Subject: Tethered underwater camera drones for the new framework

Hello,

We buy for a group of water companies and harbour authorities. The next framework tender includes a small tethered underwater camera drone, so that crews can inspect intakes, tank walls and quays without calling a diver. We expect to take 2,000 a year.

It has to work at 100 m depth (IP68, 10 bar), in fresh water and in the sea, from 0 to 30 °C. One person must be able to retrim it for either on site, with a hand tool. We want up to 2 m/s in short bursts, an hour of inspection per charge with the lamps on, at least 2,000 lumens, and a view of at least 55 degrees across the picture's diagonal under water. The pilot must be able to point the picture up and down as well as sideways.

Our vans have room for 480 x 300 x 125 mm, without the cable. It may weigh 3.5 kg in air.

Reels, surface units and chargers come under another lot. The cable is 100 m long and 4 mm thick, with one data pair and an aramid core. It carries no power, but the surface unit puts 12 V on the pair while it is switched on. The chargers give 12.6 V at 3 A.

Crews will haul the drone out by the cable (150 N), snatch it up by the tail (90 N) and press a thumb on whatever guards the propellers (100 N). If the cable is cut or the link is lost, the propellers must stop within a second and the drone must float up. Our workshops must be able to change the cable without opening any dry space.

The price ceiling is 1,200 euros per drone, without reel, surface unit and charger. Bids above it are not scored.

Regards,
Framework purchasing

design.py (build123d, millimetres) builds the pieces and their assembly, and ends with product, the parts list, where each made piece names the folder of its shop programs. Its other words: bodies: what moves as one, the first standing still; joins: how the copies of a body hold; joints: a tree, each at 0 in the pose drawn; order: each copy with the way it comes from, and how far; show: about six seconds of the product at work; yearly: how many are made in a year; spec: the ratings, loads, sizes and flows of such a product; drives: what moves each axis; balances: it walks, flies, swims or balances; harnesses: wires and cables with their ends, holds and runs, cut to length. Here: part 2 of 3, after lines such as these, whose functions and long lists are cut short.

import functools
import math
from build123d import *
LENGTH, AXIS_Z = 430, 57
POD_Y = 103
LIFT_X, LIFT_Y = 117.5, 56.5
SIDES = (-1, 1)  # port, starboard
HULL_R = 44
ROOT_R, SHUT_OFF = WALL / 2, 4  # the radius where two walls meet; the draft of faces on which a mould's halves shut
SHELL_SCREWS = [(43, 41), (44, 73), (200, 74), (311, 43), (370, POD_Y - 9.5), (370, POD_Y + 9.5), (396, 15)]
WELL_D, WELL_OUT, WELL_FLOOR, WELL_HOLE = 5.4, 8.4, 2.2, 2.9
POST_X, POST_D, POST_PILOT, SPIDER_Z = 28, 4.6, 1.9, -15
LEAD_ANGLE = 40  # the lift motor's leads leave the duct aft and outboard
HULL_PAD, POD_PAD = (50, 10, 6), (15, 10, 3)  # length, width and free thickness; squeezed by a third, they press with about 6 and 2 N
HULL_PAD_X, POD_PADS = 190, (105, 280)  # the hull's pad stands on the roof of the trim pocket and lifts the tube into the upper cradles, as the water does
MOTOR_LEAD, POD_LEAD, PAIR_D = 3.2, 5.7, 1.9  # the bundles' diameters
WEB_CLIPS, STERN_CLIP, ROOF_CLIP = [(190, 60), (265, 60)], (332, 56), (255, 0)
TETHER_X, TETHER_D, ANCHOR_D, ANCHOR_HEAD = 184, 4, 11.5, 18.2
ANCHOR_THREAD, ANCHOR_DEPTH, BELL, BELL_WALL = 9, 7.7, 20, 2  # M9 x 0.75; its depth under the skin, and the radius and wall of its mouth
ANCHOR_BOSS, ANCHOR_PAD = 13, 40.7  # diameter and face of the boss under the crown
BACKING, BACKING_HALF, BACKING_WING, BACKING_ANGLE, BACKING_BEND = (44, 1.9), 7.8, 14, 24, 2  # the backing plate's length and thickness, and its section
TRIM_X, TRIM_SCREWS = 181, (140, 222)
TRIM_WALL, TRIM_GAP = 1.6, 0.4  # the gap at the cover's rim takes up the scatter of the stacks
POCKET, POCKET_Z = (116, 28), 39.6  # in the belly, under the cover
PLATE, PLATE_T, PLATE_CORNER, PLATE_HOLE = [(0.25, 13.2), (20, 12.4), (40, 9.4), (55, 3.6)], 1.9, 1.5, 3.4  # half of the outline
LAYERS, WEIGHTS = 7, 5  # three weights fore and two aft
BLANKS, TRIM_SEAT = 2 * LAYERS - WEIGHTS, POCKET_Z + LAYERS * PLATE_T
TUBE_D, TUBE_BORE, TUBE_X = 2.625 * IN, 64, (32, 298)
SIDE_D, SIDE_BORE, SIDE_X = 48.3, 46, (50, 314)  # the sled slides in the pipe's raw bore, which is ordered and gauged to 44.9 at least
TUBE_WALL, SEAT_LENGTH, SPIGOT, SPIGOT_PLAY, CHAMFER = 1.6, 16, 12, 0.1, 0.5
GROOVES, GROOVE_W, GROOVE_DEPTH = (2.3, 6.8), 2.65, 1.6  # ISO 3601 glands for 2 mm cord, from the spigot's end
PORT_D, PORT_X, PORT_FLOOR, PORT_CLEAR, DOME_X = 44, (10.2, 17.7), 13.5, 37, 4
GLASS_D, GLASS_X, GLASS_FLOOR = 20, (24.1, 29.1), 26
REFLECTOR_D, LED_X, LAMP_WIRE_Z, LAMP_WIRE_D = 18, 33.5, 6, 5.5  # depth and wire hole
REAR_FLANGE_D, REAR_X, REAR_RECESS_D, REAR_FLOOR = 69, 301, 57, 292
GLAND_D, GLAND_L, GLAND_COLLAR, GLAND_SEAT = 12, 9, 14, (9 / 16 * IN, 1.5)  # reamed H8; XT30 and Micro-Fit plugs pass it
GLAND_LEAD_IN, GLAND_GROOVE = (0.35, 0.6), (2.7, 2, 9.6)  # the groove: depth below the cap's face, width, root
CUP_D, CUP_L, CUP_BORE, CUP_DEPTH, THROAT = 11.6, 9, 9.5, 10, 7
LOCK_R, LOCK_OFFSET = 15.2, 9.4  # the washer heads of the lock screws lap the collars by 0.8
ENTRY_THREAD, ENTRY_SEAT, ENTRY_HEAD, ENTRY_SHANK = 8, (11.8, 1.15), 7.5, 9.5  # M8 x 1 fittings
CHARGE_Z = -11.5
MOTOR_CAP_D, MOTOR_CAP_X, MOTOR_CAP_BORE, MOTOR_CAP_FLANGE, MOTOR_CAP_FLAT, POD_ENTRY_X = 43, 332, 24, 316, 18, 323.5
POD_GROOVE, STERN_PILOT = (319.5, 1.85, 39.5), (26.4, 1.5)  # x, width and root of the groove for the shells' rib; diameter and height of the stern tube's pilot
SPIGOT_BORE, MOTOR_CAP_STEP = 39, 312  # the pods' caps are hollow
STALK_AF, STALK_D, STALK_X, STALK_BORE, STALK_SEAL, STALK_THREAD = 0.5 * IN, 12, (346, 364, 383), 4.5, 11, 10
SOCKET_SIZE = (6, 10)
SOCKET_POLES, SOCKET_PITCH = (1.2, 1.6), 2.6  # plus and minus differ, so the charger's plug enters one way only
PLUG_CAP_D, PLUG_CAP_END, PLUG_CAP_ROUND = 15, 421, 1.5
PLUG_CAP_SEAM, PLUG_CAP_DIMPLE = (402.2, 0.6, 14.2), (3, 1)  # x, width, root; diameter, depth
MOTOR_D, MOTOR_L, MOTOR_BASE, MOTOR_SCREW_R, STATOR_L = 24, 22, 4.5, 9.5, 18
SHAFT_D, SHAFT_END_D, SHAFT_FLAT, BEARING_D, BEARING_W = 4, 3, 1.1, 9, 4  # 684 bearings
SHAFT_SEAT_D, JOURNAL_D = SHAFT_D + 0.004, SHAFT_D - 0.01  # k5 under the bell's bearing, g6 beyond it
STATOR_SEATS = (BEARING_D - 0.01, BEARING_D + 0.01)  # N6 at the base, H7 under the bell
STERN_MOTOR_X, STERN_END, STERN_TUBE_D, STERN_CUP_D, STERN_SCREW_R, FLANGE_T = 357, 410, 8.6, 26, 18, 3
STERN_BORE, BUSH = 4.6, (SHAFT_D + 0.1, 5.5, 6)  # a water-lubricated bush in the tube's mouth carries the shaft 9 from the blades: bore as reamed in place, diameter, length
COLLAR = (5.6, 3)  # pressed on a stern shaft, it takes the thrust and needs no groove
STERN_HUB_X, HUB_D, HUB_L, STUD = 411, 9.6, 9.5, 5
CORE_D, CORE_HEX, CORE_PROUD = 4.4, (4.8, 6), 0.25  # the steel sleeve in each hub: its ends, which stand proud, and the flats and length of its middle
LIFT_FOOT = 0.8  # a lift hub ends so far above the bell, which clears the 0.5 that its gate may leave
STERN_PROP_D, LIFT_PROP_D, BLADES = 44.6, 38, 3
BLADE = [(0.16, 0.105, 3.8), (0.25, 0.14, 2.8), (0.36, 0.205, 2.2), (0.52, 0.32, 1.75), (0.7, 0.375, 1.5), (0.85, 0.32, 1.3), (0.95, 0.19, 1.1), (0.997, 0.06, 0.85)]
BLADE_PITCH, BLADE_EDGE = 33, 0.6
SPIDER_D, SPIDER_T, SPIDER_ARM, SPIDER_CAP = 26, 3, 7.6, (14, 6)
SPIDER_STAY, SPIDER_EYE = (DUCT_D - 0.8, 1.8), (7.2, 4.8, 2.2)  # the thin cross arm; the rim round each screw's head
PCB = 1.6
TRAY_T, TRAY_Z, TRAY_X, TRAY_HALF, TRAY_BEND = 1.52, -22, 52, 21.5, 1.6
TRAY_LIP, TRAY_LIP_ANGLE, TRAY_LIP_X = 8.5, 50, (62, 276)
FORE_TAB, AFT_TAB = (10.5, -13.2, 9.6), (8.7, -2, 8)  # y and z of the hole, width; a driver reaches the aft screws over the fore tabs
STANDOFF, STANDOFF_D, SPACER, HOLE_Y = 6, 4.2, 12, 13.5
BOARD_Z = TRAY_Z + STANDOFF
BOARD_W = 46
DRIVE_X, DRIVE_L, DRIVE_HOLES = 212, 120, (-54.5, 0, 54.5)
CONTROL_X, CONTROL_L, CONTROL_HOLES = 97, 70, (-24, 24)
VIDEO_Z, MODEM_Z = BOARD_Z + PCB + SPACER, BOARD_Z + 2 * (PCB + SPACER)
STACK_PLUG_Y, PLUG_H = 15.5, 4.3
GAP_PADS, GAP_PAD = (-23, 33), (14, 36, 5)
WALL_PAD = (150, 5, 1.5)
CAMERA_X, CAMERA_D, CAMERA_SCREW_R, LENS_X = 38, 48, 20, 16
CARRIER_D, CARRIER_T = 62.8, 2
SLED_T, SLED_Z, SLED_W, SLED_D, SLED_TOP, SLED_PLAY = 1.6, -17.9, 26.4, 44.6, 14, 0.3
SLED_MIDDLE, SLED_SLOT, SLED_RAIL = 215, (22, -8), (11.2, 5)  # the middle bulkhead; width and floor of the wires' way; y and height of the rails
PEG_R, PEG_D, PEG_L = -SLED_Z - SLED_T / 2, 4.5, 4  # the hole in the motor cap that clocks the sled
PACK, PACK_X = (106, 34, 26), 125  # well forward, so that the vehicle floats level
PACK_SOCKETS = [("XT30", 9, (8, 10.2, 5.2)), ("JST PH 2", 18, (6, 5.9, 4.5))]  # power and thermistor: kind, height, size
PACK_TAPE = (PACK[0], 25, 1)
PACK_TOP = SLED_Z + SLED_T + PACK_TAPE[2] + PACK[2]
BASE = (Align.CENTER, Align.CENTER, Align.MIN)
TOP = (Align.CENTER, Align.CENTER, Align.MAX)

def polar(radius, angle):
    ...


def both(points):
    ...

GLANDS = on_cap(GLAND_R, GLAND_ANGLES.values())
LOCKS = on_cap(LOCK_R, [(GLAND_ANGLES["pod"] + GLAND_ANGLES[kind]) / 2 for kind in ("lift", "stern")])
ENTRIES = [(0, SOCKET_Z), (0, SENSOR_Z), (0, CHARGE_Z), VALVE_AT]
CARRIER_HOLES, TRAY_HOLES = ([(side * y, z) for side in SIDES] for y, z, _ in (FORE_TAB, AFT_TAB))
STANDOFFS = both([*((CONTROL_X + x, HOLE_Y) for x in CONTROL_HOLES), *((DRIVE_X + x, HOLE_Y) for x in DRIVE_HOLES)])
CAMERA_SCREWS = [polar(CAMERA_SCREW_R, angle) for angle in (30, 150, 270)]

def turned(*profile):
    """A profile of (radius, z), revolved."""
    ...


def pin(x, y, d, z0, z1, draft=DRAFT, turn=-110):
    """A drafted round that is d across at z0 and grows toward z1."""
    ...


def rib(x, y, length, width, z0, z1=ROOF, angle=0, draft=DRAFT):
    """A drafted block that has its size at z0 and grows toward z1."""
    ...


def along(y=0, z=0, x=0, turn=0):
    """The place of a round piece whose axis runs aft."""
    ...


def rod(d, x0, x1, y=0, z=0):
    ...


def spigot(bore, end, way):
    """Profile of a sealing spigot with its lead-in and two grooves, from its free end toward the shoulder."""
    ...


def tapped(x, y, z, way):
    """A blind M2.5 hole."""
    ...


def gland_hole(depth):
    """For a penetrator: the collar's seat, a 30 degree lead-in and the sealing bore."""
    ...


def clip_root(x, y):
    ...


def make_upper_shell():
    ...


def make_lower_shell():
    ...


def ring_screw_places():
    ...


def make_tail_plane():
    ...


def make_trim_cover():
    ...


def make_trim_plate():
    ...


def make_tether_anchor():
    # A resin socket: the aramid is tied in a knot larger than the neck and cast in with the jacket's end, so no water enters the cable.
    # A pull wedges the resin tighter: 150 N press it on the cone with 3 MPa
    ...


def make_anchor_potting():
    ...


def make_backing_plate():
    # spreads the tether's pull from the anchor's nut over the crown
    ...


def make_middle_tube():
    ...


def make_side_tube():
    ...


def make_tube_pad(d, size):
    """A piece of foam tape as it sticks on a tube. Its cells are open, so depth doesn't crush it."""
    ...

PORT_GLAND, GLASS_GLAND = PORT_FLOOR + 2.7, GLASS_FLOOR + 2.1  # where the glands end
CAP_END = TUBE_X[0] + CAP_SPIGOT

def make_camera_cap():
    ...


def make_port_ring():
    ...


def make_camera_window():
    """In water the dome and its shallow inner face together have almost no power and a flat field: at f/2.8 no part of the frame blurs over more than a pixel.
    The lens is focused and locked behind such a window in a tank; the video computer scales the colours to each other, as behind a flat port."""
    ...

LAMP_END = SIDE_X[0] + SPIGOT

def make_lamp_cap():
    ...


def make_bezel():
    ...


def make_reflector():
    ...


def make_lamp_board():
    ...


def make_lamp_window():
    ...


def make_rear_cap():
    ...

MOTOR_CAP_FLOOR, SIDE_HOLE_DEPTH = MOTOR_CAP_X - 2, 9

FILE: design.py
MOTOR_CAP_END = MOTOR_CAP_X + STERN_PILOT[1]
MOTOR_CAP_BODY = [(STERN_PILOT[0] / 2 - CHAMFER, MOTOR_CAP_END), (STERN_PILOT[0] / 2, MOTOR_CAP_END - CHAMFER), (STERN_PILOT[0] / 2, MOTOR_CAP_X),
                  (MOTOR_CAP_D / 2 - CHAMFER, MOTOR_CAP_X), (MOTOR_CAP_D / 2, MOTOR_CAP_X - CHAMFER), (MOTOR_CAP_D / 2, MOTOR_CAP_FLANGE)]
INBOARD_FLAT, OUTBOARD_FLAT = (Pos(way * MOTOR_CAP_FLAT, 0, POD_ENTRY_X) * Rot(Y=90 * way) for way in (1, -1))


def make_motor_cap():
    end = SIDE_X[1] - SPIGOT
    with BuildPart() as body:
        with BuildSketch(Plane.XZ):
            Polygon((0, MOTOR_CAP_FLOOR), (MOTOR_CAP_BORE / 2, MOTOR_CAP_FLOOR), (MOTOR_CAP_BORE / 2, MOTOR_CAP_STEP), (SPIGOT_BORE / 2, MOTOR_CAP_STEP), (SPIGOT_BORE / 2, end),
                    *spigot(SIDE_BORE, end, 1), ((SIDE_BORE - SPIGOT_PLAY) / 2, SIDE_X[1]),
                    (SIDE_D / 2, SIDE_X[1]), (SIDE_D / 2, MOTOR_CAP_FLANGE), *MOTOR_CAP_BODY[::-1], (0, MOTOR_CAP_END), align=None)
            with Locations((POD_GROOVE[2] / 2, POD_GROOVE[0])):
                Rectangle(MOTOR_CAP_D, POD_GROOVE[1], align=(Align.MIN, Align.CENTER), mode=Mode.SUBTRACT)
        revolve(axis=Axis.Z)
        with Locations((0, 0, MOTOR_CAP_FLANGE)), PolarLocations(MOTOR_CAP_FLAT, 2):
            Box(5, MOTOR_CAP_D, 20, align=(Align.MIN, Align.CENTER, Align.MIN), mode=Mode.SUBTRACT)
        with Locations(INBOARD_FLAT):
            add([gland_hole(SIDE_HOLE_DEPTH), tapped(0, LOCK_OFFSET, 0, -1)], mode=Mode.SUBTRACT)
        with Locations(OUTBOARD_FLAT):
            CounterBoreHole(ENTRY_THREAD / 2, ENTRY_SEAT[0] / 2, ENTRY_SEAT[1], depth=SIDE_HOLE_DEPTH)
        with Locations(*((0, side * PEG_R, MOTOR_CAP_STEP) for side in SIDES)):
            Cylinder(PEG_D / 2, PEG_L, align=BASE, mode=Mode.SUBTRACT)
        add([tapped(0, side * STERN_SCREW_R, MOTOR_CAP_X, -1) for side in SIDES], mode=Mode.SUBTRACT)
    return body.part


SHANK_R = (GLAND_D - SPIGOT_PLAY) / 2
SHANK = [(SHANK_R - 0.4, -GLAND_L), (SHANK_R, 1 - GLAND_L), (SHANK_R, -GLAND_SEAT[1]), (GLAND_COLLAR / 2, -GLAND_SEAT[1])]
CUP = [(CUP_BORE / 2, CUP_L), (CUP_BORE / 2, CUP_L - CUP_DEPTH), (THROAT / 2, CUP_L - CUP_DEPTH - 0.3 * (CUP_BORE - THROAT)), (THROAT / 2, -GLAND_L)]


def make_penetrator():
    """Pushed in without turning, on one O-ring; depth presses its collar on the seat, and the resin on the cup's floor."""
    depth, width, root = GLAND_GROOVE
    with BuildPart() as body:
        with BuildSketch(Plane.XZ):
            Polygon(*SHANK, (GLAND_COLLAR / 2, 0), (CUP_D / 2, 0), (CUP_D / 2, CUP_L), *CUP, align=None)
            with Locations((root / 2, -depth)):
                Rectangle(SHANK_R, width, align=(Align.MIN, Align.MAX), mode=Mode.SUBTRACT)
        revolve(axis=Axis.Z)
    return body.part


def make_potting(bundle):
    # the wires stand apart in the cup, roughened, and each is bared and tinned for 3 mm so that no water creeps along its strands; they are drawn as one bundle
    return turned(*CUP[::-1], (bundle / 2, CUP_L), (bundle / 2, -GLAND_L))


def fitting(shank, head):
    """An M8 x 1 body with a flange over its O-ring, and a hexagon."""
    with BuildPart() as body:
        Cylinder(ENTRY_THREAD / 2, shank, align=TOP)
        Cylinder(6.5, 1.5, align=BASE)
        with BuildSketch():
            RegularPolygon(5, 6, major_radius=False)
        extrude(amount=head)
    return body.part


def make_depth_sensor():
    with BuildPart() as body:
        add(fitting(ENTRY_SHANK, ENTRY_HEAD))
        with Locations((0, 0, ENTRY_HEAD)):
            Hole(1.5, 1.5)
    return body.part


def make_tether_socket():
    with BuildPart() as body:
        add(fitting(ENTRY_SHANK, ENTRY_HEAD))
        with Locations((0, 0, ENTRY_HEAD)):
            Hole(2.5, 5)
    return body.part


def make_relief_valve():
    # depth holds its poppet shut; the test pump's nozzle lifts it
    with BuildPart() as body:
        add(fitting(6.5, 4.5))
        with Locations((0, 0, 4.5)):
            Hole(3, 1)
    return body.part


STALK_GROOVE = (STALK_X[1] + 1.4, 2, STALK_SEAL - 2.4)  # x, width, root
STALK_LAND = STALK_X[1] + 4.8
STALK_FOOT = [(ENTRY_THREAD / 2 - 0.6, REAR_X - ENTRY_SHANK), (ENTRY_THREAD / 2, REAR_X - ENTRY_SHANK + 0.6), (ENTRY_THREAD / 2, REAR_X)]
STALK_HEAD = [(STALK_THREAD / 2 - 0.6, STALK_X[2]), (STALK_THREAD / 2, STALK_X[2] - 0.6), (STALK_THREAD / 2, STALK_LAND), ((STALK_SEAL - SPIGOT_PLAY) / 2, STALK_LAND - CHAMFER)]


def make_charge_stalk():
    (at, width, root), land = STALK_GROOVE, STALK_HEAD[-1][0]
    with BuildPart() as body:
        with BuildSketch(Plane.XZ):
            Polygon((0, STALK_FOOT[0][1]), *STALK_FOOT, (STALK_D / 2, REAR_X), (STALK_D / 2, STALK_X[1]), (land, STALK_X[1]), (land, at), (root / 2, at), (root / 2, at + width),
                    (land, at + width), *STALK_HEAD[::-1], (0, STALK_X[2]), align=None)
        revolve(axis=Axis.Z)
        with BuildSketch(Plane.XY.offset(REAR_X)):
            RegularPolygon(STALK_AF / 2, 6, major_radius=False)
        extrude(amount=STALK_X[0] - REAR_X)
        with Locations((0, 0, STALK_X[2])):
            CounterBoreHole(STALK_BORE / 2, SOCKET_SIZE[0] / 2 + 0.05, SOCKET_SIZE[1])
    return body.part


def make_charge_socket():
    with BuildPart() as body:
        Cylinder(SOCKET_SIZE[0] / 2, SOCKET_SIZE[1], align=TOP)
        for side, d in zip(SIDES, SOCKET_POLES):
            with Locations((side * SOCKET_PITCH / 2, 0)):
                Hole(d / 2, 6)
    return body.part


PLUG_CAP_THREAD, PLUG_CAP_DRILL = 22, 36  # depths from the mouth
PLUG_CAP_MOUTH = [(STALK_SEAL / 2 + 0.25, STALK_X[1]), (STALK_SEAL / 2, STALK_X[1] + 0.7), (STALK_SEAL / 2, STALK_LAND + 2)]


def make_socket_cap():
    mouth, (seam, width, root) = STALK_X[1], PLUG_CAP_SEAM
    with BuildPart() as body:
        with Locations((0, 0, mouth)):
            Cylinder(PLUG_CAP_D / 2, PLUG_CAP_END - mouth, align=BASE)
        fillet(body.edges().sort_by(Axis.Z)[-1], PLUG_CAP_ROUND)
        with Locations((0, 0, seam)):
            add(make_sleeve(root, PLUG_CAP_D + 1, width), mode=Mode.SUBTRACT)
        with Locations((0, 0, PLUG_CAP_END)):
            Hole(PLUG_CAP_DIMPLE[0] / 2, PLUG_CAP_DIMPLE[1])
        add(turned((0, mouth), *PLUG_CAP_MOUTH, (STALK_THREAD / 2, STALK_LAND + 2),
                   (STALK_THREAD / 2, mouth + PLUG_CAP_THREAD), (4.5, mouth + PLUG_CAP_THREAD), (4.5, mouth + PLUG_CAP_DRILL), (0, mouth + PLUG_CAP_DRILL + 2.7)), mode=Mode.SUBTRACT)
    return body.part


def make_o_ring(bore, cord):
    with BuildPart() as body:
        Torus((bore + cord) / 2, cord / 2)
    return body.part


# ---------------------------------------------------------------- thrusters

def make_stator():
    """Base, bearing tube and nine wound teeth, sealed in epoxy."""
    tight, sliding = (d / 2 for d in STATOR_SEATS)
    with BuildPart() as body:
        Cylinder(MOTOR_D / 2, MOTOR_BASE, align=BASE)
        Cylinder(5.5, STATOR_L, align=BASE)
        with BuildSketch(Plane.XY.offset(MOTOR_BASE + 1.5)):
            with PolarLocations(7.4, 9):
                Rectangle(4.6, 3.4)
            Circle(9.3, mode=Mode.INTERSECT)
        extrude(amount=11.5)
        add(turned((0, 0), (tight, 0), (tight, BEARING_W), (3.8, BEARING_W), (3.8, STATOR_L - BEARING_W), (sliding, STATOR_L - BEARING_W),
                   (sliding, STATOR_L), (0, STATOR_L)), mode=Mode.SUBTRACT)
        with GridLocations(0, 2 * MOTOR_SCREW_R, 1, 2):
            Cylinder(1, MOTOR_BASE, align=BASE, mode=Mode.SUBTRACT)
    return body.part


def rotor(shoulder, way, tail):
    """Bell, twelve magnets and shaft, whose tail stands out of the base; beyond the shoulder the shaft has a flat for the propeller and an M3 end."""
    seat, end = SHAFT_SEAT_D / 2, STATOR_L - BEARING_W
    with BuildPart() as body:
        add(turned((0, MOTOR_L), (MOTOR_D / 2 - 1.5, MOTOR_L), (MOTOR_D / 2, MOTOR_L - 1.5), (MOTOR_D / 2, MOTOR_BASE + 0.5), (11, MOTOR_BASE + 0.5), (11, MOTOR_L - 2.5),
                   (2.6, MOTOR_L - 2.5), (2.6, STATOR_L), (seat, STATOR_L), (seat, end), (JOURNAL_D / 2, end - CHAMFER), *tail, (0, tail[-1][1])))
        with BuildSketch(Plane.XY.offset(MOTOR_BASE + 1.5)):
            with PolarLocations(10.35, 12):
                Rectangle(1.6, 4)
        extrude(amount=12)
        with BuildSketch(Plane.XY.offset(shoulder)):
            add(shaft_section(0))
        extrude(amount=way * (HUB_L + STUD))
    return body.part


def shaft_section(play):
    with BuildSketch() as section:
        Circle(SHAFT_END_D / 2 + play)
        with Locations((SHAFT_FLAT + play, 0)):
            Rectangle(2, 4, align=(Align.MIN, Align.CENTER), mode=Mode.SUBTRACT)
    return section.sketch


def make_lift_rotor():
    return rotor(MOTOR_L, 1, [(JOURNAL_D / 2, 0), (1.6, 0), (1.6, -0.65), (JOURNAL_D / 2, -0.65), (JOURNAL_D / 2, -2.5)])


def make_stern_rotor():
    shoulder = STERN_MOTOR_X - STERN_HUB_X
    return rotor(shoulder, -1, [(JOURNAL_D / 2, shoulder)])


def propeller_hub(foot):
    return pin(0, 0, HUB_D - 0.2, HUB_L - CORE_PROUD, foot, 0.55, -60)


def hub_bore():
    """With a flat that takes the torque; its narrow end stands on the shaft's shoulder."""
    with BuildPart() as body:
        extrude(Pos(Z=HUB_L) * shaft_section(0.12), amount=-HUB_L, taper=0.55)
    return body.part


def hub_core():
    with BuildPart() as body:
        Cylinder(CORE_D / 2, HUB_L, align=BASE)
        with BuildSketch(Plane.XY.offset(HUB_L / 2)):
            RegularPolygon(CORE_HEX[0] / 2, 6, major_radius=False)
        extrude(amount=CORE_HEX[1] / 2, both=True, taper=1)
    return body.part


def make_hub_sleeve():
    """The propeller is moulded round it. The nut's 670 N pass through steel alone, with 115 MPa on the shaft's shoulder."""
    with BuildPart() as body:
        add(hub_core())
        add(hub_bore(), mode=Mode.SUBTRACT)
    return body.part


def propeller_blades(d, hand):
    """Biconvex foils on a screw surface, which push alike ahead and astern."""
    with BuildPart() as blade:
        for share, width, thickness in BLADE:
            x, y = share * d / 2, width * d / 2
            point = lambda u, way: (u * y, HUB_L / 2 + hand * BLADE_PITCH * math.atan2(u * y, x) / math.tau + way * (thickness - (thickness - BLADE_EDGE) * u ** 4) / 2)
            with BuildSketch(Plane.YZ.offset(x)):
                with BuildLine():
                    for way in SIDES:
                        Spline(*(point(k / 4, way) for k in range(-4, 5)))
                        Line(point(way, -1), point(way, 1))
                make_face()
        loft()
    return [Rot(Z=360 * k / BLADES) * blade.part for k in range(BLADES)]


def make_propeller(d, hand, foot=CORE_PROUD):
    with BuildPart() as body:
        add(propeller_hub(foot))
        add(propeller_blades(d, hand))
        add(hub_core(), mode=Mode.SUBTRACT)
    return body.part


def spider_hollow():
    return pin(0, 0, SPIDER_CAP[0] - 4.4, 2 - SPIDER_T - SPIDER_CAP[1], 0, 1)


def make_spider():
    with BuildPart() as body:
        with BuildSketch():
            Circle(SPIDER_D / 2)
            SlotCenterToCenter(2 * POST_X, SPIDER_ARM)
            SlotOverall(*SPIDER_STAY, rotation=90)
        extrude(amount=-SPIDER_T, taper=1)
        add(pin(0, 0, SPIDER_CAP[0] - 0.2, -SPIDER_T - SPIDER_CAP[1], -1, 1))
        fillet(body.edges().sort_by(Axis.Z)[0], 0.8)
        add(spider_hollow(), mode=Mode.SUBTRACT)
        with GridLocations(2 * POST_X, 0, 2, 1):
            add(pin(0, 0, SPIDER_EYE[0], -SPIDER_T - SPIDER_EYE[2], -1, 1))
            add(pin(0, 0, SPIDER_EYE[1], -SPIDER_T, -SPIDER_T - SPIDER_EYE[2], 1), mode=Mode.SUBTRACT)
            Hole(1.25)
        with GridLocations(0, 2 * MOTOR_SCREW_R, 1, 2):
            Hole(1.1)
    return body.part


BUSH_X = STERN_END - BUSH[2]


def bush_seat():
    """A press fit, with a lead-in and a shoulder; the propeller behind it keeps the bush captive."""
    r = (BUSH[1] - 0.05) / 2
    return turned((0, BUSH_X), (r, BUSH_X), (r, STERN_END - CHAMFER), (r + 0.3, STERN_END), (0, STERN_END))


def stern_tube_hollow():
    """The motor's room with the slot for its leads, and the shaft's way."""
    behind = STERN_MOTOR_X + COLLAR[1] + 0.6
    with BuildPart() as body:
        add(turned((0, MOTOR_CAP_X), (STERN_CUP_D / 2 + 0.3, MOTOR_CAP_X), (STERN_CUP_D / 2 - 0.1, STERN_MOTOR_X - 3), (MOTOR_D / 2 + 0.1, STERN_MOTOR_X - 2), (MOTOR_D / 2 + 0.1, STERN_MOTOR_X),
                   (COLLAR[0] / 2 + 0.8, STERN_MOTOR_X), (COLLAR[0] / 2 + 0.6, behind), (2.9, behind), (STERN_BORE / 2, BUSH_X), (0, BUSH_X)))
        add(rib(STERN_CUP_D / 2 + 1, 0, 7, 7.5, STERN_MOTOR_X, MOTOR_CAP_X, draft=SHUT_OFF))
    return body.part


def make_stern_tube():
    cup = STERN_CUP_D / 2 + 1.7
    with BuildPart() as body:
        with BuildSketch(Plane.XZ):
            Polygon((0, MOTOR_CAP_X), (cup + 0.4, MOTOR_CAP_X), (cup, STERN_MOTOR_X + 1), (cup - 2, STERN_MOTOR_X + FLANGE_T), (STERN_TUBE_D / 2 + 1.5, STERN_MOTOR_X + FLANGE_T),
                    (STERN_TUBE_D / 2 + 0.5, STERN_MOTOR_X + FLANGE_T + 2), (STERN_TUBE_D / 2, STERN_END), (0, STERN_END), align=None)
        revolve(axis=Axis.Z)
        with BuildSketch(Plane.XY.offset(MOTOR_CAP_X)):
            SlotCenterToCenter(2 * STERN_SCREW_R, 7, rotation=90)
        extrude(amount=FLANGE_T, taper=1)
        add([stern_tube_hollow(), bush_seat()], mode=Mode.SUBTRACT)
        add([pin(0, side * STERN_SCREW_R, 2.8, MOTOR_CAP_X, MOTOR_CAP_X + FLANGE_T) for side in SIDES], mode=Mode.SUBTRACT)
        add([pin(0, side * MOTOR_SCREW_R, 2.2, STERN_MOTOR_X, STERN_MOTOR_X + FLANGE_T) for side in SIDES], mode=Mode.SUBTRACT)
    return body.part


def make_sleeve(bore, d, length):
    with BuildPart() as body:
        with BuildSketch():
            Circle(d / 2)
            Circle(bore / 2, mode=Mode.SUBTRACT)
        extrude(amount=length)
    return body.part


def make_shaft_clip():
    with BuildPart() as body:
        add(make_sleeve(3.2, 7, 0.6))
        Box(4, 2.4, 2, align=(Align.MIN, Align.CENTER, Align.CENTER), mode=Mode.SUBTRACT)
    return body.part


# ---------------------------------------------------------------- electronics

def tabs(x, way, tab, hole_d, root):
    """Two tabs, bent up from an end of the tray; x is their outer face, way points into the sheet, and root is where its lips end."""
    (y, hole_z, width), z, t = tab, TRAY_Z, TRAY_T
    top = hole_z + width / 2
    with BuildPart() as body:
        with BuildSketch(*(Plane.XZ.offset(side * y) for side in SIDES)) as section:
            Polygon((x, z), (root, z), (root, z + t), (x + way * t, z + t), (x + way * t, top), (x, top), align=None)
            fillet(section.vertices().sort_by_distance((x, z, 0))[0], t + TRAY_BEND)
            fillet(section.vertices().sort_by_distance((x + way * t, z + t, 0))[0], TRAY_BEND)
        extrude(amount=width / 2, both=True)
        with Locations(((x + way * TAB_ROOT + root) / 2, 0, z)):
            Box(abs(root - x) - TAB_ROOT, 2 * y, t, align=BASE)
        add([rod(hole_d, x - 3, x + 3, side * y, hole_z) for side in SIDES], mode=Mode.SUBTRACT)
    return body.part


TAB_ROOT, TAB_HOLE = 5, 2.9  # the root runs from a tab's outer face to the sheet's end


def make_tray():
    corner, lip = Vector(TRAY_HALF, TRAY_Z), Vector(*polar(TRAY_LIP, TRAY_LIP_ANGLE))
    inner = corner + Vector(-TRAY_T * math.tan(math.radians(TRAY_LIP_ANGLE / 2)), TRAY_T)
    half = [corner, corner + lip, corner + lip + Vector(*polar(TRAY_T, TRAY_LIP_ANGLE + 90)), inner]
    with BuildPart() as body:
        with BuildSketch(Plane.YZ.offset(TRAY_LIP_X[0])) as section:
            Polygon(*((p.X, p.Y) for p in half), *((-p.X, p.Y) for p in half[::-1]), align=None)
            for at, radius in ((corner, TRAY_BEND + TRAY_T), (inner, TRAY_BEND)):
                fillet([section.vertices().sort_by_distance((side * at.X, at.Y, 0))[0] for side in SIDES], radius)
        extrude(amount=TRAY_LIP_X[1] - TRAY_LIP_X[0])
        add([tabs(TRAY_X, 1, FORE_TAB, STANDOFF_D, TRAY_LIP_X[0]), tabs(REAR_FLOOR, -1, AFT_TAB, TAB_HOLE, TRAY_LIP_X[1])])
        with Locations(*STANDOFFS):
            Hole(STANDOFF_D / 2)
    return body.part


SLED_X = (LAMP_END + SLED_PLAY, SIDE_X[1] - SPIGOT - SLED_PLAY)


def make_sled():
    """Slides in the tube on three bulkheads and lies between the caps; a tongue in the motor cap keeps it upright."""
    (fore, aft), peg = SLED_X, PEG_D / 2 - 0.4
    walls = (fore + 1.1, SLED_MIDDLE, aft - 1.1)
    half = [(walls[0], SLED_W / 2), (walls[2], SLED_W / 2), (walls[2], 7), (MOTOR_CAP_STEP - 1, peg), (MOTOR_CAP_STEP + PEG_L - 2, peg), (MOTOR_CAP_STEP + PEG_L - 1, peg - 0.6)]
    with BuildPart() as body:
        add([rib(x, 0, SLED_T, SLED_D + 2, SLED_TOP, SLED_Z, draft=0.55) for x in walls])
        add(rod(SLED_D, fore - 1, aft + 1), mode=Mode.INTERSECT)
        add(rib(SLED_MIDDLE, 0, LENGTH, *SLED_SLOT, draft=3), mode=Mode.SUBTRACT)
        with BuildSketch(Plane.XY.offset(SLED_Z)):
            Polygon(*((x, -y) for x, y in half), *half[::-1], align=None)
        extrude(amount=SLED_T)
        add([rib((walls[1] + walls[2]) / 2, side * SLED_RAIL[0], walls[2] - walls[1], SLED_T, SLED_Z + SLED_T + SLED_RAIL[1], SLED_Z + 1) for side in SIDES])
        fillet([edge for edge in body.edges().filter_by(Edge.is_interior) if edge.center().Z > SLED_Z + SLED_T - 0.1], SLED_T / 2)
    return body.part


def make_pack():
    with BuildPart() as body:
        Box(*PACK, align=BASE)
        fillet(body.edges().filter_by(Axis.X), 3)
        for _, z, size in PACK_SOCKETS:
            with Locations((PACK[0] / 2 + size[0] / 2, 0, z)):
                Box(*size)
    return body.part


def make_pad(size):
    with BuildPart() as body:
        Box(*size, align=BASE)
    return body.part


def board(length, width, holes):
    with BuildPart() as body:
        with BuildSketch():
            RectangleRounded(length, width, 2)
            with Locations(*both((x, HOLE_Y) for x in holes)):
                Circle(1.35, mode=Mode.SUBTRACT)
        extrude(amount=PCB)
    return body.part


def make_drive_board():
    return board(DRIVE_L, BOARD_W, DRIVE_HOLES)


def make_control_board():
    return board(CONTROL_L, BOARD_W, CONTROL_HOLES)


def module(width, parts):
    """A bought board on the control board's hole pattern, with its parts as (x, y, length, width, height)."""
    with BuildPart() as body:
        add(board(CONTROL_L, width, CONTROL_HOLES))
        for x, y, *size in parts:
            with Locations((x, y, PCB)):
                Box(*size, align=BASE)
    return body.part


def make_video_computer():
    edge = CONTROL_L / 2 - 2.5
    return module(BOARD_W, [(-6, 0, 22, 22, 8), (14, 0, 11, 13, 1.2), (6, 17, 14, 9, 1.8), (-edge, 0, 5, 15, 2), *((edge, side * STACK_PLUG_Y, 5, 10.8, PLUG_H) for side in SIDES)])


def make_modem():
    edge = CONTROL_L / 2 - 2.5
    return module(BOARD_W - 2, [(-8, 0, 14, 14, 1.6), (14, 2, 12, 11, 6), (edge, -STACK_PLUG_Y, 5, 10.8, PLUG_H), (edge, 0, 5, 5.8, PLUG_H)])


def make_camera():
    """Round sensor board with its M12 x 0.5 lens holder."""
    with BuildPart() as body:
        with BuildSketch(Plane.XY.offset(CAMERA_X)):
            Circle(CAMERA_D / 2)
            with Locations(*CAMERA_SCREWS):
                Circle(1.2, mode=Mode.SUBTRACT)
        extrude(amount=PCB)
        with BuildSketch(Plane.XY.offset(CAMERA_X)):
            RectangleRounded(17, 17, 1)
            SlotOverall(25, 4.5)
        extrude(amount=-4)
        add(turned((0, CAMERA_X), (7.2, CAMERA_X), (7.2, CAMERA_X - 11), (6, CAMERA_X - 11), (6, LENS_X + 6), (8, LENS_X + 5), (8, LENS_X), (5.5, LENS_X), (5, LENS_X + 2), (0, LENS_X + 2)))
        with Locations((0, VIDEO_Z + PCB + 1, CAMERA_X + PCB)):
            Box(15, 3, 4, align=BASE)
    return body.part


def make_lens():
    with BuildPart() as body:
        with BuildSketch(Plane.XZ):
            with BuildLine():
                Polyline((4.9, LENS_X + 1.5), (4.9, LENS_X + 2), (0, LENS_X + 2), (0, LENS_X))
                TangentArc((0, LENS_X), (4.9, LENS_X + 1.5), tangent=(1, 0))
            make_face()
        revolve(axis=Axis.Z)
    return body.part


def make_camera_carrier():
    front = TRAY_X - CARRIER_T
    with BuildPart() as body:
        with BuildSketch(Plane.XZ):
            Polygon((11, TRAY_X), (11.1, front), (CARRIER_D / 2 - 1.8, front), (CARRIER_D / 2 - 1.7, front - 2), (CARRIER_D / 2 - 0.5, front - 2), (CARRIER_D / 2, TRAY_X), align=None)
        revolve(axis=Axis.Z)
        add([pin(y, z, 4.8, CAMERA_X + PCB, front) for y, z in CAMERA_SCREWS])
        add([*(pin(y, z, 1.6, TRAY_X, CAMERA_X, 0.5) for y, z in CAMERA_SCREWS), *(pin(y, z, 2.8, TRAY_X, front) for y, z in CARRIER_HOLES)], mode=Mode.SUBTRACT)
    return body.part


# ---------------------------------------------------------------- fasteners

def make_pan_screw(d, length, head, height, point=0.0):
    with BuildPart() as body:
        add(turned((0, -length), (0.1 * d if point else 0.38 * d, -length), (d / 2, (point or 0.12 * d) - length), (d / 2, 0), (head / 2, 0), (head / 2, 0.55 * height),
                   (0.32 * head, height), (0, height)))
        add([rib(0, 0, 0.25 * head, 0.05 * head, 0.45 * height, height, angle, 12) for angle in (0, 90)], mode=Mode.SUBTRACT)
    return body.part


def make_ring_screw():
    with BuildPart() as body:
        add(turned((0, -7), (0.8, -7), (1.1, -6.6), (1.1, -1), (2.1, 0), (0, 0)))
        add([rib(0, 0, 2, 0.3, -0.8, 0, angle, 12) for angle in (0, 90)], mode=Mode.SUBTRACT)
    return body.part


def make_cap_screw(length):
    with BuildPart() as body:
        add(turned((0, -length), (0.95, -length), (1.25, 0.3 - length), (1.25, 0), (2.25, 0), (2.25, 2.25), (2.05, 2.5), (0, 2.5)))
        with BuildSketch(Plane.XY.offset(2.5)):
            RegularPolygon(1, 6, major_radius=False)
        extrude(amount=-1.4, mode=Mode.SUBTRACT)
    return body.part


def make_lock_nut():
    with BuildPart() as body:
        with BuildSketch():
            RegularPolygon(2.75, 6, major_radius=False)
        extrude(amount=2.4)
        with Locations((0, 0, 2.4)):
            Cone(2.6, 2.2, 1.6, align=BASE)
        Hole(1.5)
    return body.part


def make_cap_nut():
    with BuildPart() as body:
        Cylinder(2.6, 7.5, align=BASE)
        fillet(body.edges().sort_by(Axis.Z)[-1], 2.5)
        with BuildSketch():
            RegularPolygon(2.75, 6, major_radius=False)
        extrude(amount=2.4)
        Cylinder(1.5, STUD + 0.8, align=BASE, mode=Mode.SUBTRACT)
    return body.part


PANEL_NUT = (12, 2)  # across flats, thickness


def make_panel_nut():
    with BuildPart() as body:
        with BuildSketch():
            RegularPolygon(PANEL_NUT[0] / 2, 6, major_radius=False)
            Circle(ANCHOR_THREAD / 2, mode=Mode.SUBTRACT)
        extrude(amount=PANEL_NUT[1])
    return body.part


def make_button_screw(length):
    with BuildPart() as body:
        add(turned((0, -length), (1.15, -length), (1.5, 0.35 - length), (1.5, 0), (2.85, 0), (2.85, 0.3), (2.2, 1.1), (1.3, 1.65), (0, 1.65)))
        with BuildSketch(Plane.XY.offset(1.65)):
            RegularPolygon(1, 6, major_radius=False)
        extrude(amount=-1.1, mode=Mode.SUBTRACT)
    return body.part


def make_clinch_nut():
    return turned((1.25, -0.9), (STANDOFF_D / 2, -0.9), (STANDOFF_D / 2, 0), (3.15, 0), (3.15, 1.5), (1.25, 1.5))


def make_spacer():
    with BuildPart() as body:
        with BuildSketch():
            RegularPolygon(2.5, 6, major_radius=False)
        extrude(amount=SPACER)
        Cylinder(1.25, 6, align=TOP)
        with Locations((0, 0, SPACER)):
            Hole(1.25, 7)
    return body.part


if __name__ == "__main__":
    up = Pos(0, 0, AXIS_Z)
    down, flip = up * Rot(X=180), Rot(X=180)
    middle = up * along()

    pods = [up * along(side * POD_Y) for side in SIDES]
    tails = [up * along(side * POD_Y, turn=90 + 90 * side) for side in SIDES]  # their own x points inboard
    lifts = [up * Pos(LIFT_X, side * LIFT_Y, SPIDER_Z) for side in SIDES]
    sterns = [tail * Pos(Z=STERN_MOTOR_X) * flip for tail in tails]
    hubs = [*(lift * Pos(Z=MOTOR_L) for lift in lifts), *(tail * Pos(Z=STERN_HUB_X) for tail in tails)]
    glands = [*(middle * Pos(y, z, REAR_X) for y, z in GLANDS), *(tail * INBOARD_FLAT for tail in tails)]
    entries = [*(middle * Pos(y, z, REAR_X) for y, z in ENTRIES), *(tail * OUTBOARD_FLAT for tail in tails)]
    anchor = up * Pos(TETHER_X, 0, HULL_R)
    layers = [down * Pos(TRIM_X, 0, POCKET_Z + k * PLATE_T) * Rot(Z=turn) for k in range(LAYERS) for turn in (0, 180)]
    stalk = up * along(0, CHARGE_Z)
    lips = [up * Rot(X=side * TRAY_LIP_ANGLE) * Pos(195, 0, TRAY_Z * math.cos(math.radians(TRAY_LIP_ANGLE)) - TRAY_HALF * math.sin(math.radians(TRAY_LIP_ANGLE)) - WALL_PAD[2]) * Pos(Y=side)
            for side in SIDES]
    stack = both((CONTROL_X + x, HOLE_Y) for x in CONTROL_HOLES)
    grooves = lambda end, way: [Pos(Z=end + way * (at + GROOVE_W / 2)) for at in GROOVES]

    side_tube, lamp_cap, bezel, reflector, lamp_board, lamp_window = make_side_tube(), make_lamp_cap(), make_bezel(), make_reflector(), make_lamp_board(), make_lamp_window()
    motor_cap, sled, pack, stern_tube, spider = make_motor_cap(), make_sled(), make_pack(), make_stern_tube(), make_spider()
    pack_tape, gap_pad, wall_pad, trim_plate = make_pad(PACK_TAPE), make_pad(GAP_PAD), make_pad(WALL_PAD), make_trim_plate()
    stator, lift_rotor, stern_rotor, shaft_clip, lock_nut = make_stator(), make_lift_rotor(), make_stern_rotor(), make_shaft_clip(), make_lock_nut()
    inner_ring, outer_ring, cap_nut = make_sleeve(SHAFT_D, 5.6, BEARING_W), make_sleeve(5.8, BEARING_D, BEARING_W), make_cap_nut()
    stern_bush, shaft_collar, hub_sleeve, pod_pad = make_sleeve(*BUSH), make_sleeve(JOURNAL_D - 0.01, *COLLAR), make_hub_sleeve(), make_tube_pad(SIDE_D, POD_PAD)
    hull_seal, pod_seal, lamp_seal, entry_seal = make_o_ring(60, 2), make_o_ring(42, 2), make_o_ring(GLASS_D, 1.5), make_o_ring(ENTRY_THREAD, 1.5)
    penetrator, gland_seal, motor_potting, pod_potting, relief_valve = make_penetrator(), make_o_ring(9, 1.5), make_potting(MOTOR_LEAD), make_potting(POD_LEAD), make_relief_valve()
    shell_screw, small_screw = make_pan_screw(2.6, 10, 4.9, 2.2, 2.1), make_pan_screw(2.2, 10, 4.2, 1.8, 1.8)
    motor_screw, board_screw, flange_screw, trim_screw = make_pan_screw(2, 6, 4, 1.6), make_pan_screw(2.5, 6, 5, 2.1), make_cap_screw(8), make_button_screw(20)
    ring_screw, tray_screw, lock_screw = make_ring_screw(), make_cap_screw(6), make_pan_screw(2.5, 5, 6.5, 2)
    standoff, clinch_nut, spacer, insert = make_sleeve(2.5, STANDOFF_D, STANDOFF), make_clinch_nut(), make_spacer(), turned((1.5, 0), (2, 0), (2, -5), (1.5, -5))

    assembly = Compound(children=[
        up * make_upper_shell(),  # Upper shell-1
        down * make_lower_shell(),  # Lower shell-1
        *[down * Pos(x, y, WELL_FLOOR) * shell_screw for x, y in both(SHELL_SCREWS)],  # Shell screw
        up * make_tail_plane(),  # Tail plane-1
        *[up * place * ring_screw for place in ring_screw_places()],  # Ring screw
        down * make_trim_cover(),  # Trim cover-1
        *[layer * trim_plate for layer in layers[:BLANKS]],  # Trim blank
        *[layer * trim_plate for layer in layers[BLANKS:]],  # Trim weight
        *[down * Pos(x, 0, POCKET_Z) * insert for x in TRIM_SCREWS],  # Trim insert
        *[down * Pos(x, 0, TRIM_SEAT + TRIM_WALL) * trim_screw for x in TRIM_SCREWS],  # Trim screw
        anchor * make_tether_anchor(),  # Tether anchor-1
        anchor * make_anchor_potting(),  # Anchor potting-1
        up * Pos(TETHER_X, 0, ANCHOR_PAD) * make_backing_plate(),  # Backing plate-1
        up * Pos(TETHER_X, 0, ANCHOR_PAD - BACKING[1]) * flip * make_panel_nut(),  # Anchor nut-1
        middle * make_middle_tube(),  # Middle tube-1
        down * Pos(X=HULL_PAD_X) * make_tube_pad(TUBE_D, HULL_PAD),  # Hull pad-1
        middle * make_camera_cap(),  # Camera cap-1
        middle * make_port_ring(),  # Port ring-1
        middle * make_camera_window(),  # Camera window-1
        middle * Pos(Z=PORT_GLAND - 1.1) * make_o_ring(PORT_D, 2),  # Window seal-1
        middle * make_rear_cap(),  # Rear cap-1
        *[middle * at * hull_seal for at in grooves(CAP_END, -1) + grooves(TUBE_X[1] - SPIGOT, 1)],  # Hull seal
        *[gland * penetrator for gland in glands],  # Penetrator
        *[gland * Pos(Z=-GLAND_GROOVE[0] - GLAND_GROOVE[1] / 2) * gland_seal for gland in glands],  # Penetrator seal
        *[gland * motor_potting for gland in glands[:4]],  # Motor potting
        *[gland * pod_potting for gland in glands[4:]],  # Pod potting
        *[place * lock_screw for place in [*(middle * Pos(y, z, REAR_X) for y, z in LOCKS), *(tail * INBOARD_FLAT * Pos(Y=LOCK_OFFSET) for tail in tails)]],  # Lock screw
        *[entry * Pos(Z=-ENTRY_SEAT[1] / 2) * entry_seal for entry in entries],  # Entry seal
        entries[0] * make_tether_socket(),  # Tether socket-1
        entries[1] * make_depth_sensor(),  # Depth sensor-1
        *[entry * relief_valve for entry in entries[3:]],  # Relief valve
        stalk * make_charge_stalk(),  # Charge stalk-1
        stalk * Pos(Z=STALK_X[2]) * make_charge_socket(),  # Charge socket-1
        stalk * Pos(Z=STALK_GROOVE[0] + STALK_GROOVE[1] / 2) * entry_seal,  # Entry seal
        stalk * make_socket_cap(),  # Socket cap-1
        up * make_tray(),  # Tray-1
        *[middle * Pos(y, z, REAR_FLOOR - TRAY_T) * flip * tray_screw for y, z in TRAY_HOLES],  # Tray screw
        *[up * Pos(x, y, TRAY_Z) * standoff for x, y in STANDOFFS],  # Standoff
        *[middle * Pos(y, z, TRAY_X + TRAY_T) * clinch_nut for y, z in CARRIER_HOLES],  # Clinch nut
        *[place * wall_pad for place in lips],  # Wall pad
        *[up * Pos(DRIVE_X + x, 0, TRAY_Z + TRAY_T) * gap_pad for x in GAP_PADS],  # Thermal pad
        up * Pos(DRIVE_X, 0, BOARD_Z) * make_drive_board(),  # Drive board-1
        up * Pos(CONTROL_X, 0, BOARD_Z) * make_control_board(),  # Control board-1
        up * Pos(CONTROL_X, 0, VIDEO_Z) * make_video_computer(),  # Video computer-1
        up * Pos(CONTROL_X, 0, MODEM_Z) * make_modem(),  # Tether modem-1
        *[up * Pos(x, y, z + PCB) * spacer for z in (BOARD_Z, VIDEO_Z) for x, y in stack],  # Spacer
        *[up * Pos(x, y, (MODEM_Z if (x, y) in stack else BOARD_Z) + PCB) * board_screw for x, y in STANDOFFS],  # Board screw
        middle * make_camera_carrier(),  # Camera carrier-1
        *[middle * Pos(y, z, TRAY_X - CARRIER_T) * flip * board_screw for y, z in CARRIER_HOLES],  # Board screw
        middle * make_camera(),  # Camera-1
        middle * make_lens(),  # Camera lens-1
        *[middle * Pos(y, z, CAMERA_X) * flip * small_screw for y, z in CAMERA_SCREWS],  # Camera screw
        *[pod * side_tube for pod in pods],  # Side tube
        *[Pos(x, side * POD_Y) * half * pod_pad for side in SIDES for half in (up, down) for x in POD_PADS],  # Pod pad
        *[pod * lamp_cap for pod in pods],  # Lamp cap
        *[pod * Pos(Z=LED_X + PCB) * Rot(Y=180) * lamp_board for pod in pods],  # Lamp board
        *[pod * reflector for pod in pods],  # Reflector
        *[pod * Pos(Z=GLASS_X[0]) * lamp_window for pod in pods],  # Lamp window
        *[pod * Pos(Z=GLASS_GLAND - 0.95) * lamp_seal for pod in pods],  # Lamp seal
        *[pod * bezel for pod in pods],  # Bezel
        *[tail * motor_cap for tail in tails],  # Motor cap
        *[pod * at * pod_seal for pod in pods for at in grooves(LAMP_END, -1) + grooves(SIDE_X[1] - SPIGOT, 1)],  # Pod seal
        *[up * Pos(0, side * POD_Y) * sled for side in SIDES],  # Sled
        *[up * Pos(PACK_X, side * POD_Y, SLED_Z + SLED_T) * pack_tape for side in SIDES],  # Pack tape
        *[up * Pos(PACK_X, side * POD_Y, PACK_TOP - PACK[2]) * pack for side in SIDES],  # Battery pack
        *[lift * spider for lift in lifts],  # Spider
        *[lift * Pos(way * POST_X, 0, -SPIDER_T) * flip * small_screw for lift in lifts for way in SIDES],  # Spider screw
        *[tail * stern_tube for tail in tails],  # Stern tube
        *[tail * Pos(Z=BUSH_X) * stern_bush for tail in tails],  # Stern bush
        *[tail * Pos(0, way * STERN_SCREW_R, MOTOR_CAP_X + FLANGE_T) * flange_screw for tail in tails for way in SIDES],  # Flange screw
        *[motor * stator for motor in lifts],  # Lift stator
        *[motor * stator for motor in sterns],  # Stern stator
        *[motor * Pos(0, way * MOTOR_SCREW_R, -FLANGE_T) * flip * motor_screw for motor in lifts + sterns for way in SIDES],  # Motor screw
        *[motor * Pos(Z=z) * outer_ring for motor in lifts + sterns for z in (0, STATOR_L - BEARING_W)],  # Bearing outer ring
        *[motor * Pos(Z=z) * inner_ring for motor in lifts + sterns for z in (0, STATOR_L - BEARING_W)],  # Bearing inner ring
        *[motor * Pos(Z=-0.6) * shaft_clip for motor in lifts],  # Shaft clip
        *[motor * Pos(Z=-COLLAR[1]) * shaft_collar for motor in sterns],  # Shaft collar
        *[motor * lift_rotor for motor in lifts],  # Lift rotor
        *[motor * stern_rotor for motor in sterns],  # Stern rotor
        *[hub * hub_sleeve for hub in hubs],  # Hub sleeve
        hubs[0] * make_propeller(LIFT_PROP_D, -1, LIFT_FOOT),  # Port lift propeller-1
        hubs[1] * make_propeller(LIFT_PROP_D, 1, LIFT_FOOT),  # Starboard lift propeller-1
        hubs[2] * make_propeller(STERN_PROP_D, -1),  # Port stern propeller-1
        hubs[3] * make_propeller(STERN_PROP_D, 1),  # Starboard stern propeller-1
        *[hub * Pos(Z=HUB_L) * lock_nut for hub in hubs[:2]],  # Propeller nut
        *[hub * Pos(Z=HUB_L) * cap_nut for hub in hubs[2:]],  # Cap nut
    ])


# ---------------------------------------------------------------- the product

NAMES = ("port", "starboard")
THRUSTERS = [f"{side} {kind}" for kind in ("lift", "stern") for side in NAMES]
STATORS, ROTORS = ([f"{kind} {part}-{k}" for kind in ("Lift", "Stern") for k in (1, 2)] for part in ("stator", "rotor"))
PROPELLERS = [f"{name.capitalize()} propeller" for name in THRUSTERS]
NUTS = [f"{kind} nut-{k}" for kind in ("Propeller", "Cap") for k in (1, 2)]
RETAINERS = [f"Shaft {kind}-{k}" for kind in ("clip", "collar") for k in (1, 2)]
POTTINGS = [f"{kind} potting-{k}" for kind in ("Motor", "Pod") for k in range(1, 5)]  # in the order of the penetrators: lift, stern, pod at the hull, pod at its own cap
FORE, AFT, ABOVE, BELOW = [-1, 0, 0], [1, 0, 0], [0, 0, 1], [0, 0, -1]
YELLOW, BLACK, ANODISED, ALUMINIUM = "#f5c400 plastic", "black plastic", "black anodised", "aluminium 6061-T6"


def at(x, y, z):
    return [x, y, z + AXIS_Z]


def copies(name, count, first=1):
    return [f"{name}-{k}" for k in range(first, first + count)]


def pair(name, k):
    return copies(name, 2, 2 * k - 1)


def made(name, material, finish, **more):
    return {name: {"folder": name.lower().replace(" ", "_"), "material": material, "finish": finish, **more}}


def thread(male, d, pitch, z0, z1, x=0, y=0):
    return {"male": male, "d": d, "pitch": pitch, "from": [x, y, z0], "to": [x, y, z1]}


def put(what, way=None, travel=40):
    return {"put": [what] if isinstance(what, str) else what, **({"from": way, "travel": travel} if way else {})}


def motor_groups(k, bell, base):
    # the motor comes assembled, with its stainless bearings and its clip or collar
    bearings = [[f"Bearing outer ring-{n}", f"Bearing inner ring-{n}"] for n in (2 * k - 1, 2 * k)]
    name, retainer = THRUSTERS[k - 1], put(RETAINERS[k - 1], FORE, 20) if k < 3 else put(RETAINERS[k - 1], base, 80)
    return [{"group": f"{name} bell", "steps": [put(ROTORS[k - 1]), put(bearings[1], base, 100)]},
            {"group": f"{name} motor", "steps": [put(STATORS[k - 1]), put(bearings[0], base, 10), put(f"@{name} bell", bell, 100), retainer]}]


def propeller(k):
    return [f"{PROPELLERS[k - 1]}-1", f"Hub sleeve-{k}"]


def propeller_group(k):
    blades, sleeve = propeller(k)
    return {"group": f"{THRUSTERS[k - 1]} propeller", "steps": [put(sleeve), put(blades, ABOVE if k < 3 else AFT)]}


def pour(what):
    return {"put": [what], "in_place": "poured"}


def gland_group(n, inward=FORE):
    """On the bench each lead is threaded through its loose penetrator, cast in upright, and only then gets its housings."""
    return {"group": f"gland {n}", "steps": [put(f"Penetrator-{n}"), pour(POTTINGS[n - 1]), put(f"Penetrator seal-{n}", inward)]}


def side_groups(k):
    name, inboard, outboard = NAMES[k - 1], [0, -SIDES[k - 1], 0], [0, SIDES[k - 1], 0]
    return [
        *motor_groups(k, ABOVE, BELOW), propeller_group(k), propeller_group(k + 2),
        {"group": f"{name} lift unit", "steps": [put(f"Spider-{k}"), put(f"@{name} lift motor", ABOVE), put(pair("Motor screw", k), BELOW),
                                                 put(f"@{name} lift propeller", ABOVE), put(NUTS[k - 1], ABOVE)]},
        *motor_groups(k + 2, FORE, AFT),
        # the moulded seat closes the bush, so it is reamed after pressing; the shaft in it centres the motor before the screws are tightened
        {"group": f"{name} stern unit", "steps": [put(f"Stern tube-{k}"), put(f"Stern bush-{k}", AFT), put(f"@{name} stern motor", FORE, 110), put(pair("Motor screw", k + 2), AFT, 80)]},
        {"group": f"{name} lamp", "steps": [put(f"Lamp cap-{k}"), *(put(seal, AFT) for seal in pair("Pod seal", 2 * k - 1)[::-1]),
                                            *(put(f"{piece}-{k}", FORE) for piece in ("Lamp board", "Reflector", "Lamp seal", "Lamp window", "Bezel"))]},
        {"group": f"{name} battery", "steps": [put(f"Sled-{k}"), put(f"Pack tape-{k}", ABOVE), put(f"Battery pack-{k}", ABOVE)]},
        gland_group(len(GLANDS) + k, outboard),
        {"group": f"{name} pod", "steps": [put(f"Motor cap-{k}"), *(put(seal, FORE) for seal in pair("Pod seal", 2 * k)[::-1]), put(f"Entry seal-{len(ENTRIES) + k}", outboard),
                                           put(f"Relief valve-{k + 1}", outboard), put(f"@gland {len(GLANDS) + k}", inboard), put(f"Lock screw-{len(LOCKS) + k}", inboard),
                                           put(f"@{name} stern unit", AFT), put(pair("Flange screw", k), AFT, 110),
                                           put(f"@{name} battery", FORE), put(f"Side tube-{k}", FORE, 260), put(f"@{name} lamp", FORE),
                                           put(pair("Pod pad", 2 * k - 1), ABOVE), put(pair("Pod pad", 2 * k), BELOW)]}]


def plug(ref, board="Drive board-1", **more):
    return {"board": board, "ref": ref, **more}


def terminal(on, by, place, out, row=(0, 1, 0), **more):
    return {"on": on, "by": by, "at": at(*place), "out": out, "row": row, **more}


def potted(n):
    return {"by": POTTINGS[n - 1], "at": at(REAR_X, *GLANDS[n - 1]), "along": FORE}


def clipped(x, y, depth, way=AFT, after="@chassis"):
    return {"by": "Upper shell-1", "at": at(x, y, clip_root(x, y) - depth), "along": way, "after": after}


def led(side, *steps):
    """A run, with its points given for starboard."""
    return [at(step[0], side * step[1], step[2]) if isinstance(step, tuple) else step for step in steps]


def motor_harness(k, motor, holds, *runs):
    return {"name": f"{THRUSTERS[k - 1].capitalize()} motor", "after": f"@gland {k}", "ends": {"motor": motor, "board": plug(f"J{k}", fitted_in_place=True, keyed="by a numbered sleeve")},
            "holds": {**holds, "gland": potted(k)}, "runs": runs,
            "wires": [[f"M{k}_{phase}", f"motor.{n}", f"board.{n}", f"AWG22 {colour} PUR flex", 3.5] for n, (phase, colour) in enumerate(zip("ABC", ("red", "yellow", "black")), 1)]}


def side_harnesses(k):
    # all that is potted has polyurethane insulation, to which the resin bonds; a pod's harness is whole before it meets the pack, and its live end is the XT30's shrouded half
    side, name, pack = SIDES[k - 1], NAMES[k - 1].capitalize(), f"Battery pack-{k}"
    inboard, (u, v) = [0, -side, 0], polar(1, side * LEAD_ANGLE)
    in_pod, in_hull = f"@{NAMES[k - 1]} battery", f"@gland {k + 4}"
    tape = lambda x: {"by": "tape", "on": pack, "at": at(x, side * POD_Y, PACK_TOP + 1), "along": FORE}
    web = lambda x, y: clipped(x, side * y, MOTOR_LEAD / 2)
    stern = lambda layer: clipped(STERN_CLIP[0], side * STERN_CLIP[1], (layer + 0.5) * MOTOR_LEAD, inboard)
    tied = lambda *steps: {"via": led(side, *steps), "cover": "ties"}
    inline = lambda way, other: {"by": "JST PH 2", "at": at(LAMP_END - 6, side * POD_Y, -10), "out": [0, side * way, 0], "row": AFT, "mates": other, "after": f"@{NAMES[k - 1]} lamp"}
    sockets = [terminal(pack, kind, (PACK_X + PACK[0] / 2 + size[0], side * POD_Y, PACK_TOP - PACK[2] + z), AFT) for kind, z, size in PACK_SOCKETS]
    return [
        motor_harness(k, terminal(STATORS[k - 1], "lead", (LIFT_X + u * MOTOR_D / 2, side * LIFT_Y + v * MOTOR_D / 2, SPIDER_Z + MOTOR_BASE / 2), [u, v, 0], [-v, u, 0], pitch=1.7),
                      {"fore": web(*WEB_CLIPS[0]), "middle": web(*WEB_CLIPS[1]), "aft": stern(1)},
                      led(side, "motor", 82, (140, 73, -11), "fore", 78, "middle", 80, (322, 68, 8), "aft"), tied("aft", 62, (331, 31, -7), "gland"),
                      led(side, "gland", 72, (284, 20, -9), (274, 18, 6), (263, 14, 14), "board")),
        motor_harness(k + 2, terminal(STATORS[k + 1], "lead", (STERN_MOTOR_X - MOTOR_BASE / 2, side * (POD_Y - MOTOR_D / 2), 0), inboard, ABOVE, pitch=1.7), {"aft": stern(0)},
                      led(side, "motor", 47, (346, 74, 1), "aft"), tied("aft", 67, (330, 24, 13), "gland"), led(side, "gland", 116, (240, 11, 25), (212, 13, 20), "board")),
        {"name": f"{name} lamp", "after": f"Lamp board-{k}", "ends": {"board": plug("J1", f"Lamp board-{k}", out=AFT), "plug": inline(1, f"{name} pod.lamp")},
         "runs": [led(side, "board", 60, (48, POD_Y + 2, 8), (54, POD_Y + 12, 8), (56, POD_Y + 15, -4), "plug")],
         "wires": [["LED_A", "board.1", "plug.1", "AWG26 red silicone", 1.4], ["LED_K", "board.2", "plug.2", "AWG26 black silicone", 1.4]]},
        {"name": f"{name} pod", "after": in_pod,
         "ends": {"pack": sockets[0], "probe": sockets[1], "lamp": inline(-1, f"{name} lamp.plug"),
                  "power": plug(f"J{k + 4}", after=in_hull, fitted_in_place=True), "signal": plug(f"J{k + 6}", after=in_hull, fitted_in_place=True, keyed="by colour")},
         "holds": {"fore": tape(PACK_X - 35), "aft": tape(PACK_X + 42), "fork": {"at": at(235, side * POD_Y, 0), "along": AFT},
                   "pod": {"by": POTTINGS[k + 5], "at": at(POD_ENTRY_X, side * (POD_Y - MOTOR_CAP_FLAT), 0), "along": inboard},
                   "gland": {**potted(k + 4), "after": in_hull}, "split": {"at": at(258, side * 21, 15), "along": FORE}},
         "runs": [led(side, "lamp", 82, (54, POD_Y - 15, -4), (48, POD_Y - 11, 8), (56, POD_Y - 3, 14), "fore", 78, "aft", 72, "fork"), ["pack", 41, "fork"], ["probe", 51, "fork"],
                  led(side, "fork", 108, (312, POD_Y + 5, 0), "pod", 82, (323, 33, 3), "gland", 46, "split"),
                  led(side, "split", 35, (239, 17, 17), "power"), led(side, "split", 50, (243, 10, 13), (234, 5, 6), "signal")],
         "wires": [[f"PACK{k}", "pack.2", "power.2", "AWG16 red PUR flex", 9], ["GND", "pack.1", "power.1", "AWG16 black PUR flex", 9], [f"NTC{k}", "probe.1", "signal.3", "AWG26 yellow PUR flex", 0.01],
                   [f"LED_A>LED{k}_A", "lamp.1", "signal.1", "AWG26 red PUR flex", 1.4], [f"LED_K>LED{k}_K", "lamp.2", "signal.2", "AWG26 black PUR flex", 1.4]]}]


def jumper(name, after, first, second, run, nets, amps, turned_round=False, size="AWG28"):
    colour = lambda net: "black" if net == "GND" else "red" if net in ("VSYS", "+5V", "+3V3", "CHARGE") else "white"
    return {"name": name, "after": after, "ends": {"a": first, "b": second}, "runs": [run],
            "wires": [[net, f"a.{n}", f"b.{len(nets) + 1 - n if turned_round else n}", f"{size} {colour(net)}", 0.01 if colour(net) == "white" else amps] for n, net in enumerate(nets, 1)]}


def stack_plug(on, z, y, pins):
    return terminal(on, f"JST GH {pins}", (CONTROL_X + CONTROL_L / 2, y, z + PCB + PLUG_H / 2), AFT)
